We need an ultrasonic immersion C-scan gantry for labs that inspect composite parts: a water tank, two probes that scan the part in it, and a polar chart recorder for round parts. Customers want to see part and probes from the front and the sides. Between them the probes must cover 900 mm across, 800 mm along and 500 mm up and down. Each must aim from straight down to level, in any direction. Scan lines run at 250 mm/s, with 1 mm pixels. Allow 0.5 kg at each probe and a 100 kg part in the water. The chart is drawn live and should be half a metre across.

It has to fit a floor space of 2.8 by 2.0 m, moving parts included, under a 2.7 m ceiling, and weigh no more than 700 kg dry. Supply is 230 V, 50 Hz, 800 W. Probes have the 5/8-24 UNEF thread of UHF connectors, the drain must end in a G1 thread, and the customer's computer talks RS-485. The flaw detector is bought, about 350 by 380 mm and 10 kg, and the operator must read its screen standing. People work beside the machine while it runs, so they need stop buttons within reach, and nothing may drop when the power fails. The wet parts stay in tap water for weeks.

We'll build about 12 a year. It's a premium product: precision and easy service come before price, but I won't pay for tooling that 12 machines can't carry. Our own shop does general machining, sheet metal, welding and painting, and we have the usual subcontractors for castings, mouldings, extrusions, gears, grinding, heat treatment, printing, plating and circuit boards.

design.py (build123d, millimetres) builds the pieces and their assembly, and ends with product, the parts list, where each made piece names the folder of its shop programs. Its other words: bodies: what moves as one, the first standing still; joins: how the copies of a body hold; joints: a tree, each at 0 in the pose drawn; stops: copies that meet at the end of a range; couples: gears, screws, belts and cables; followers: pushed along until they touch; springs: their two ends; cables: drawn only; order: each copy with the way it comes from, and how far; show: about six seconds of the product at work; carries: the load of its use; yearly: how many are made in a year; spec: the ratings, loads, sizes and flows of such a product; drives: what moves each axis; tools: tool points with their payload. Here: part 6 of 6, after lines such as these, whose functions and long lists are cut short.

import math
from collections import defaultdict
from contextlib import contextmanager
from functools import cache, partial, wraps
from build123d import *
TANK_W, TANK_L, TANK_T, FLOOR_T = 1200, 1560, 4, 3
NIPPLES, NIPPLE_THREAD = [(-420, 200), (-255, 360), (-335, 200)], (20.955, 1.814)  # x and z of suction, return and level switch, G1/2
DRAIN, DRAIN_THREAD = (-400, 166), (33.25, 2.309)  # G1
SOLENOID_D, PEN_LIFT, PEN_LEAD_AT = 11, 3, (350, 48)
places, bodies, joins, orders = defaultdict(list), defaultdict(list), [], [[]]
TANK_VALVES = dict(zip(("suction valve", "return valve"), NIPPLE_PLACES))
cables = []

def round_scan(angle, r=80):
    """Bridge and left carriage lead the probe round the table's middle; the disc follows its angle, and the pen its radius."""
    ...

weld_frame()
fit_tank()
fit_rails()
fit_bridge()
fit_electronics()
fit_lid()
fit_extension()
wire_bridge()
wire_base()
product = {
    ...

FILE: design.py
    # Supply rails
    #   230 V 50 Hz, 10 A: inlet on the plug panel > mains switch and 30 mA breaker > outlet and first hanging loop > fused filter >
    #     both supplies and the detector. The earth core has a terminal each on frame, skirt, card tray, bridge housing and shelf.
    #   230 V, 0.2 A: breaker > pump starter > pump. The starter's relay closes only through the level switch and the safety relay.
    #   48 V, 12.5 A: motor supply > two contactors in series > fuse block > each drive; the recorder's by the second hanging loop.
    #     Fuses: 6.3 A for each servo drive, 2 A for each lift, 1 A for each swivel and tilt and for the pen.
    #   24 V, 2.5 A, never switched: control supply > safety relay and each card's 1 A fuse > sensors, brake or pen, and the drives'
    #     logic and encoders; card 4 by the second hanging loop. 5 V, 0.5 A: made on every card, for its controller and the tilt's encoder.
    # Stop circuit: five buttons (both ends of the bridge, plug panel, both front corners of the deck) in two channels > safety relay. It halts the cards at once, which
    #   ramp down and close the brakes, and drops both contactors and the pump 0.5 s later, so no axis loses its count. It closes
    #   again only by the reset button, and only if both mirror contacts show open contactors. Each lift brake's feed runs from its card
    #   through a pole of both contactors, so the brakes close with the motors' supply whatever a card does.
    # The third hanging loop carries the RS-485 bus from the computer, the halt line, the detector's gate, and the plug panel's buttons.
    # Drivers: each card commands up to three bought drives by step and direction. Stepper drives chop 0.3 to 4 A; servo drives give 5 A, 10 A peak.
    #   Card 1 (left) and card 2 (right)
    #     drive 1, brake, sense 1: lift stepper 1.2 A, its brake 0.25 A by way of the contactors, home and lower limit sensors; cable over the mast to the cable post
    #     drive 2, sense 2: swivel stepper 1 A, swivel home switch; cable over the mast to the head's gland
    #     drive 3, encoder: tilt stepper 0.4 A and its encoder; the same cable, then a coil in the can
    #   Card 3 (gantry)
    #     drive 1, sense 1: bridge servo 2.6 A with its encoder, through the shelf's grommet; limit switch through the beam's gland
    #     drives 2 and 3, sense 2 and 3: left and right servo 2.6 A (5.2 A at the peak) with their encoders, and home sensors; leads over the shelf
    #   Card 4 (recorder)
    #     drive 1, sense 1: disc motor 2.4 A with the disc encoder, under the deck; index sensor by the deck connector
    #     drive 2: pen stepper, set to 0.5 A, by the deck connector
    #     brake: pen solenoid 0.125 A, switched by the detector's gate; flat lead through the deck's sleeve
    #   The four cards are alike, so each has plugs to spare.
    #   Probes: coaxial lead up the swivel tube, coiled in the can, then from the post over the mast to the detector.
    "cables": cables,
    "order": orders[0],
    "carries": [{"on": ["Work table-1"], "newtons": 1000}],
    "show": [
        {"move": {"pen lift": PEN_LIFT}, "seconds": 0.1},
        {"move": {"bridge": -450, "right carriage": -250, "right lift": -382, "left lift": -100, "pen": 110}, "seconds": 2},
        {"move": {"left swivel": 90, "right swivel": -90, "left tilt": -90, "right tilt": -90}, "seconds": 1},
        {"move": {"left carriage": -250, "right carriage": -510}, "seconds": 0.9},
        {"move": {"bridge": -400}, "seconds": 0.4},
        {"move": {"left carriage": 260, "right carriage": 0}, "seconds": 1.7},
        {"move": {**round_scan(0), "left tilt": 0, "right tilt": 0}, "seconds": 1.4},
        *({"move": {**round_scan(angle), "pen lift": PEN_LIFT * (angle == 180)}, "seconds": 0.3, "steady": True} for angle in range(30, 361, 30)),
    ],
    "spec": {
        "grams": 540000,
        "volts": 230,
        "watts": 800,
        "mates": [["Drain valve body-1", "G1"]],
        "flows": [
            {"of": "water", "bar": 0.08, "in": (DRAIN[0], TANK_L + 2, DRAIN[1]), "out": (DRAIN[0], TANK_L + 98, DRAIN[1]), "open": {"drain valve": 90}, "shut": {"drain valve": 0}, "bore": 20},
            *({"of": "water", "bar": 0.5, "in": (x, -2, z), "out": (x, -105, z), "open": {name: 0}, "shut": {name: 90}, "bore": 12} for name, (x, z) in zip(TANK_VALVES, NIPPLES)),
        ],
    },
}
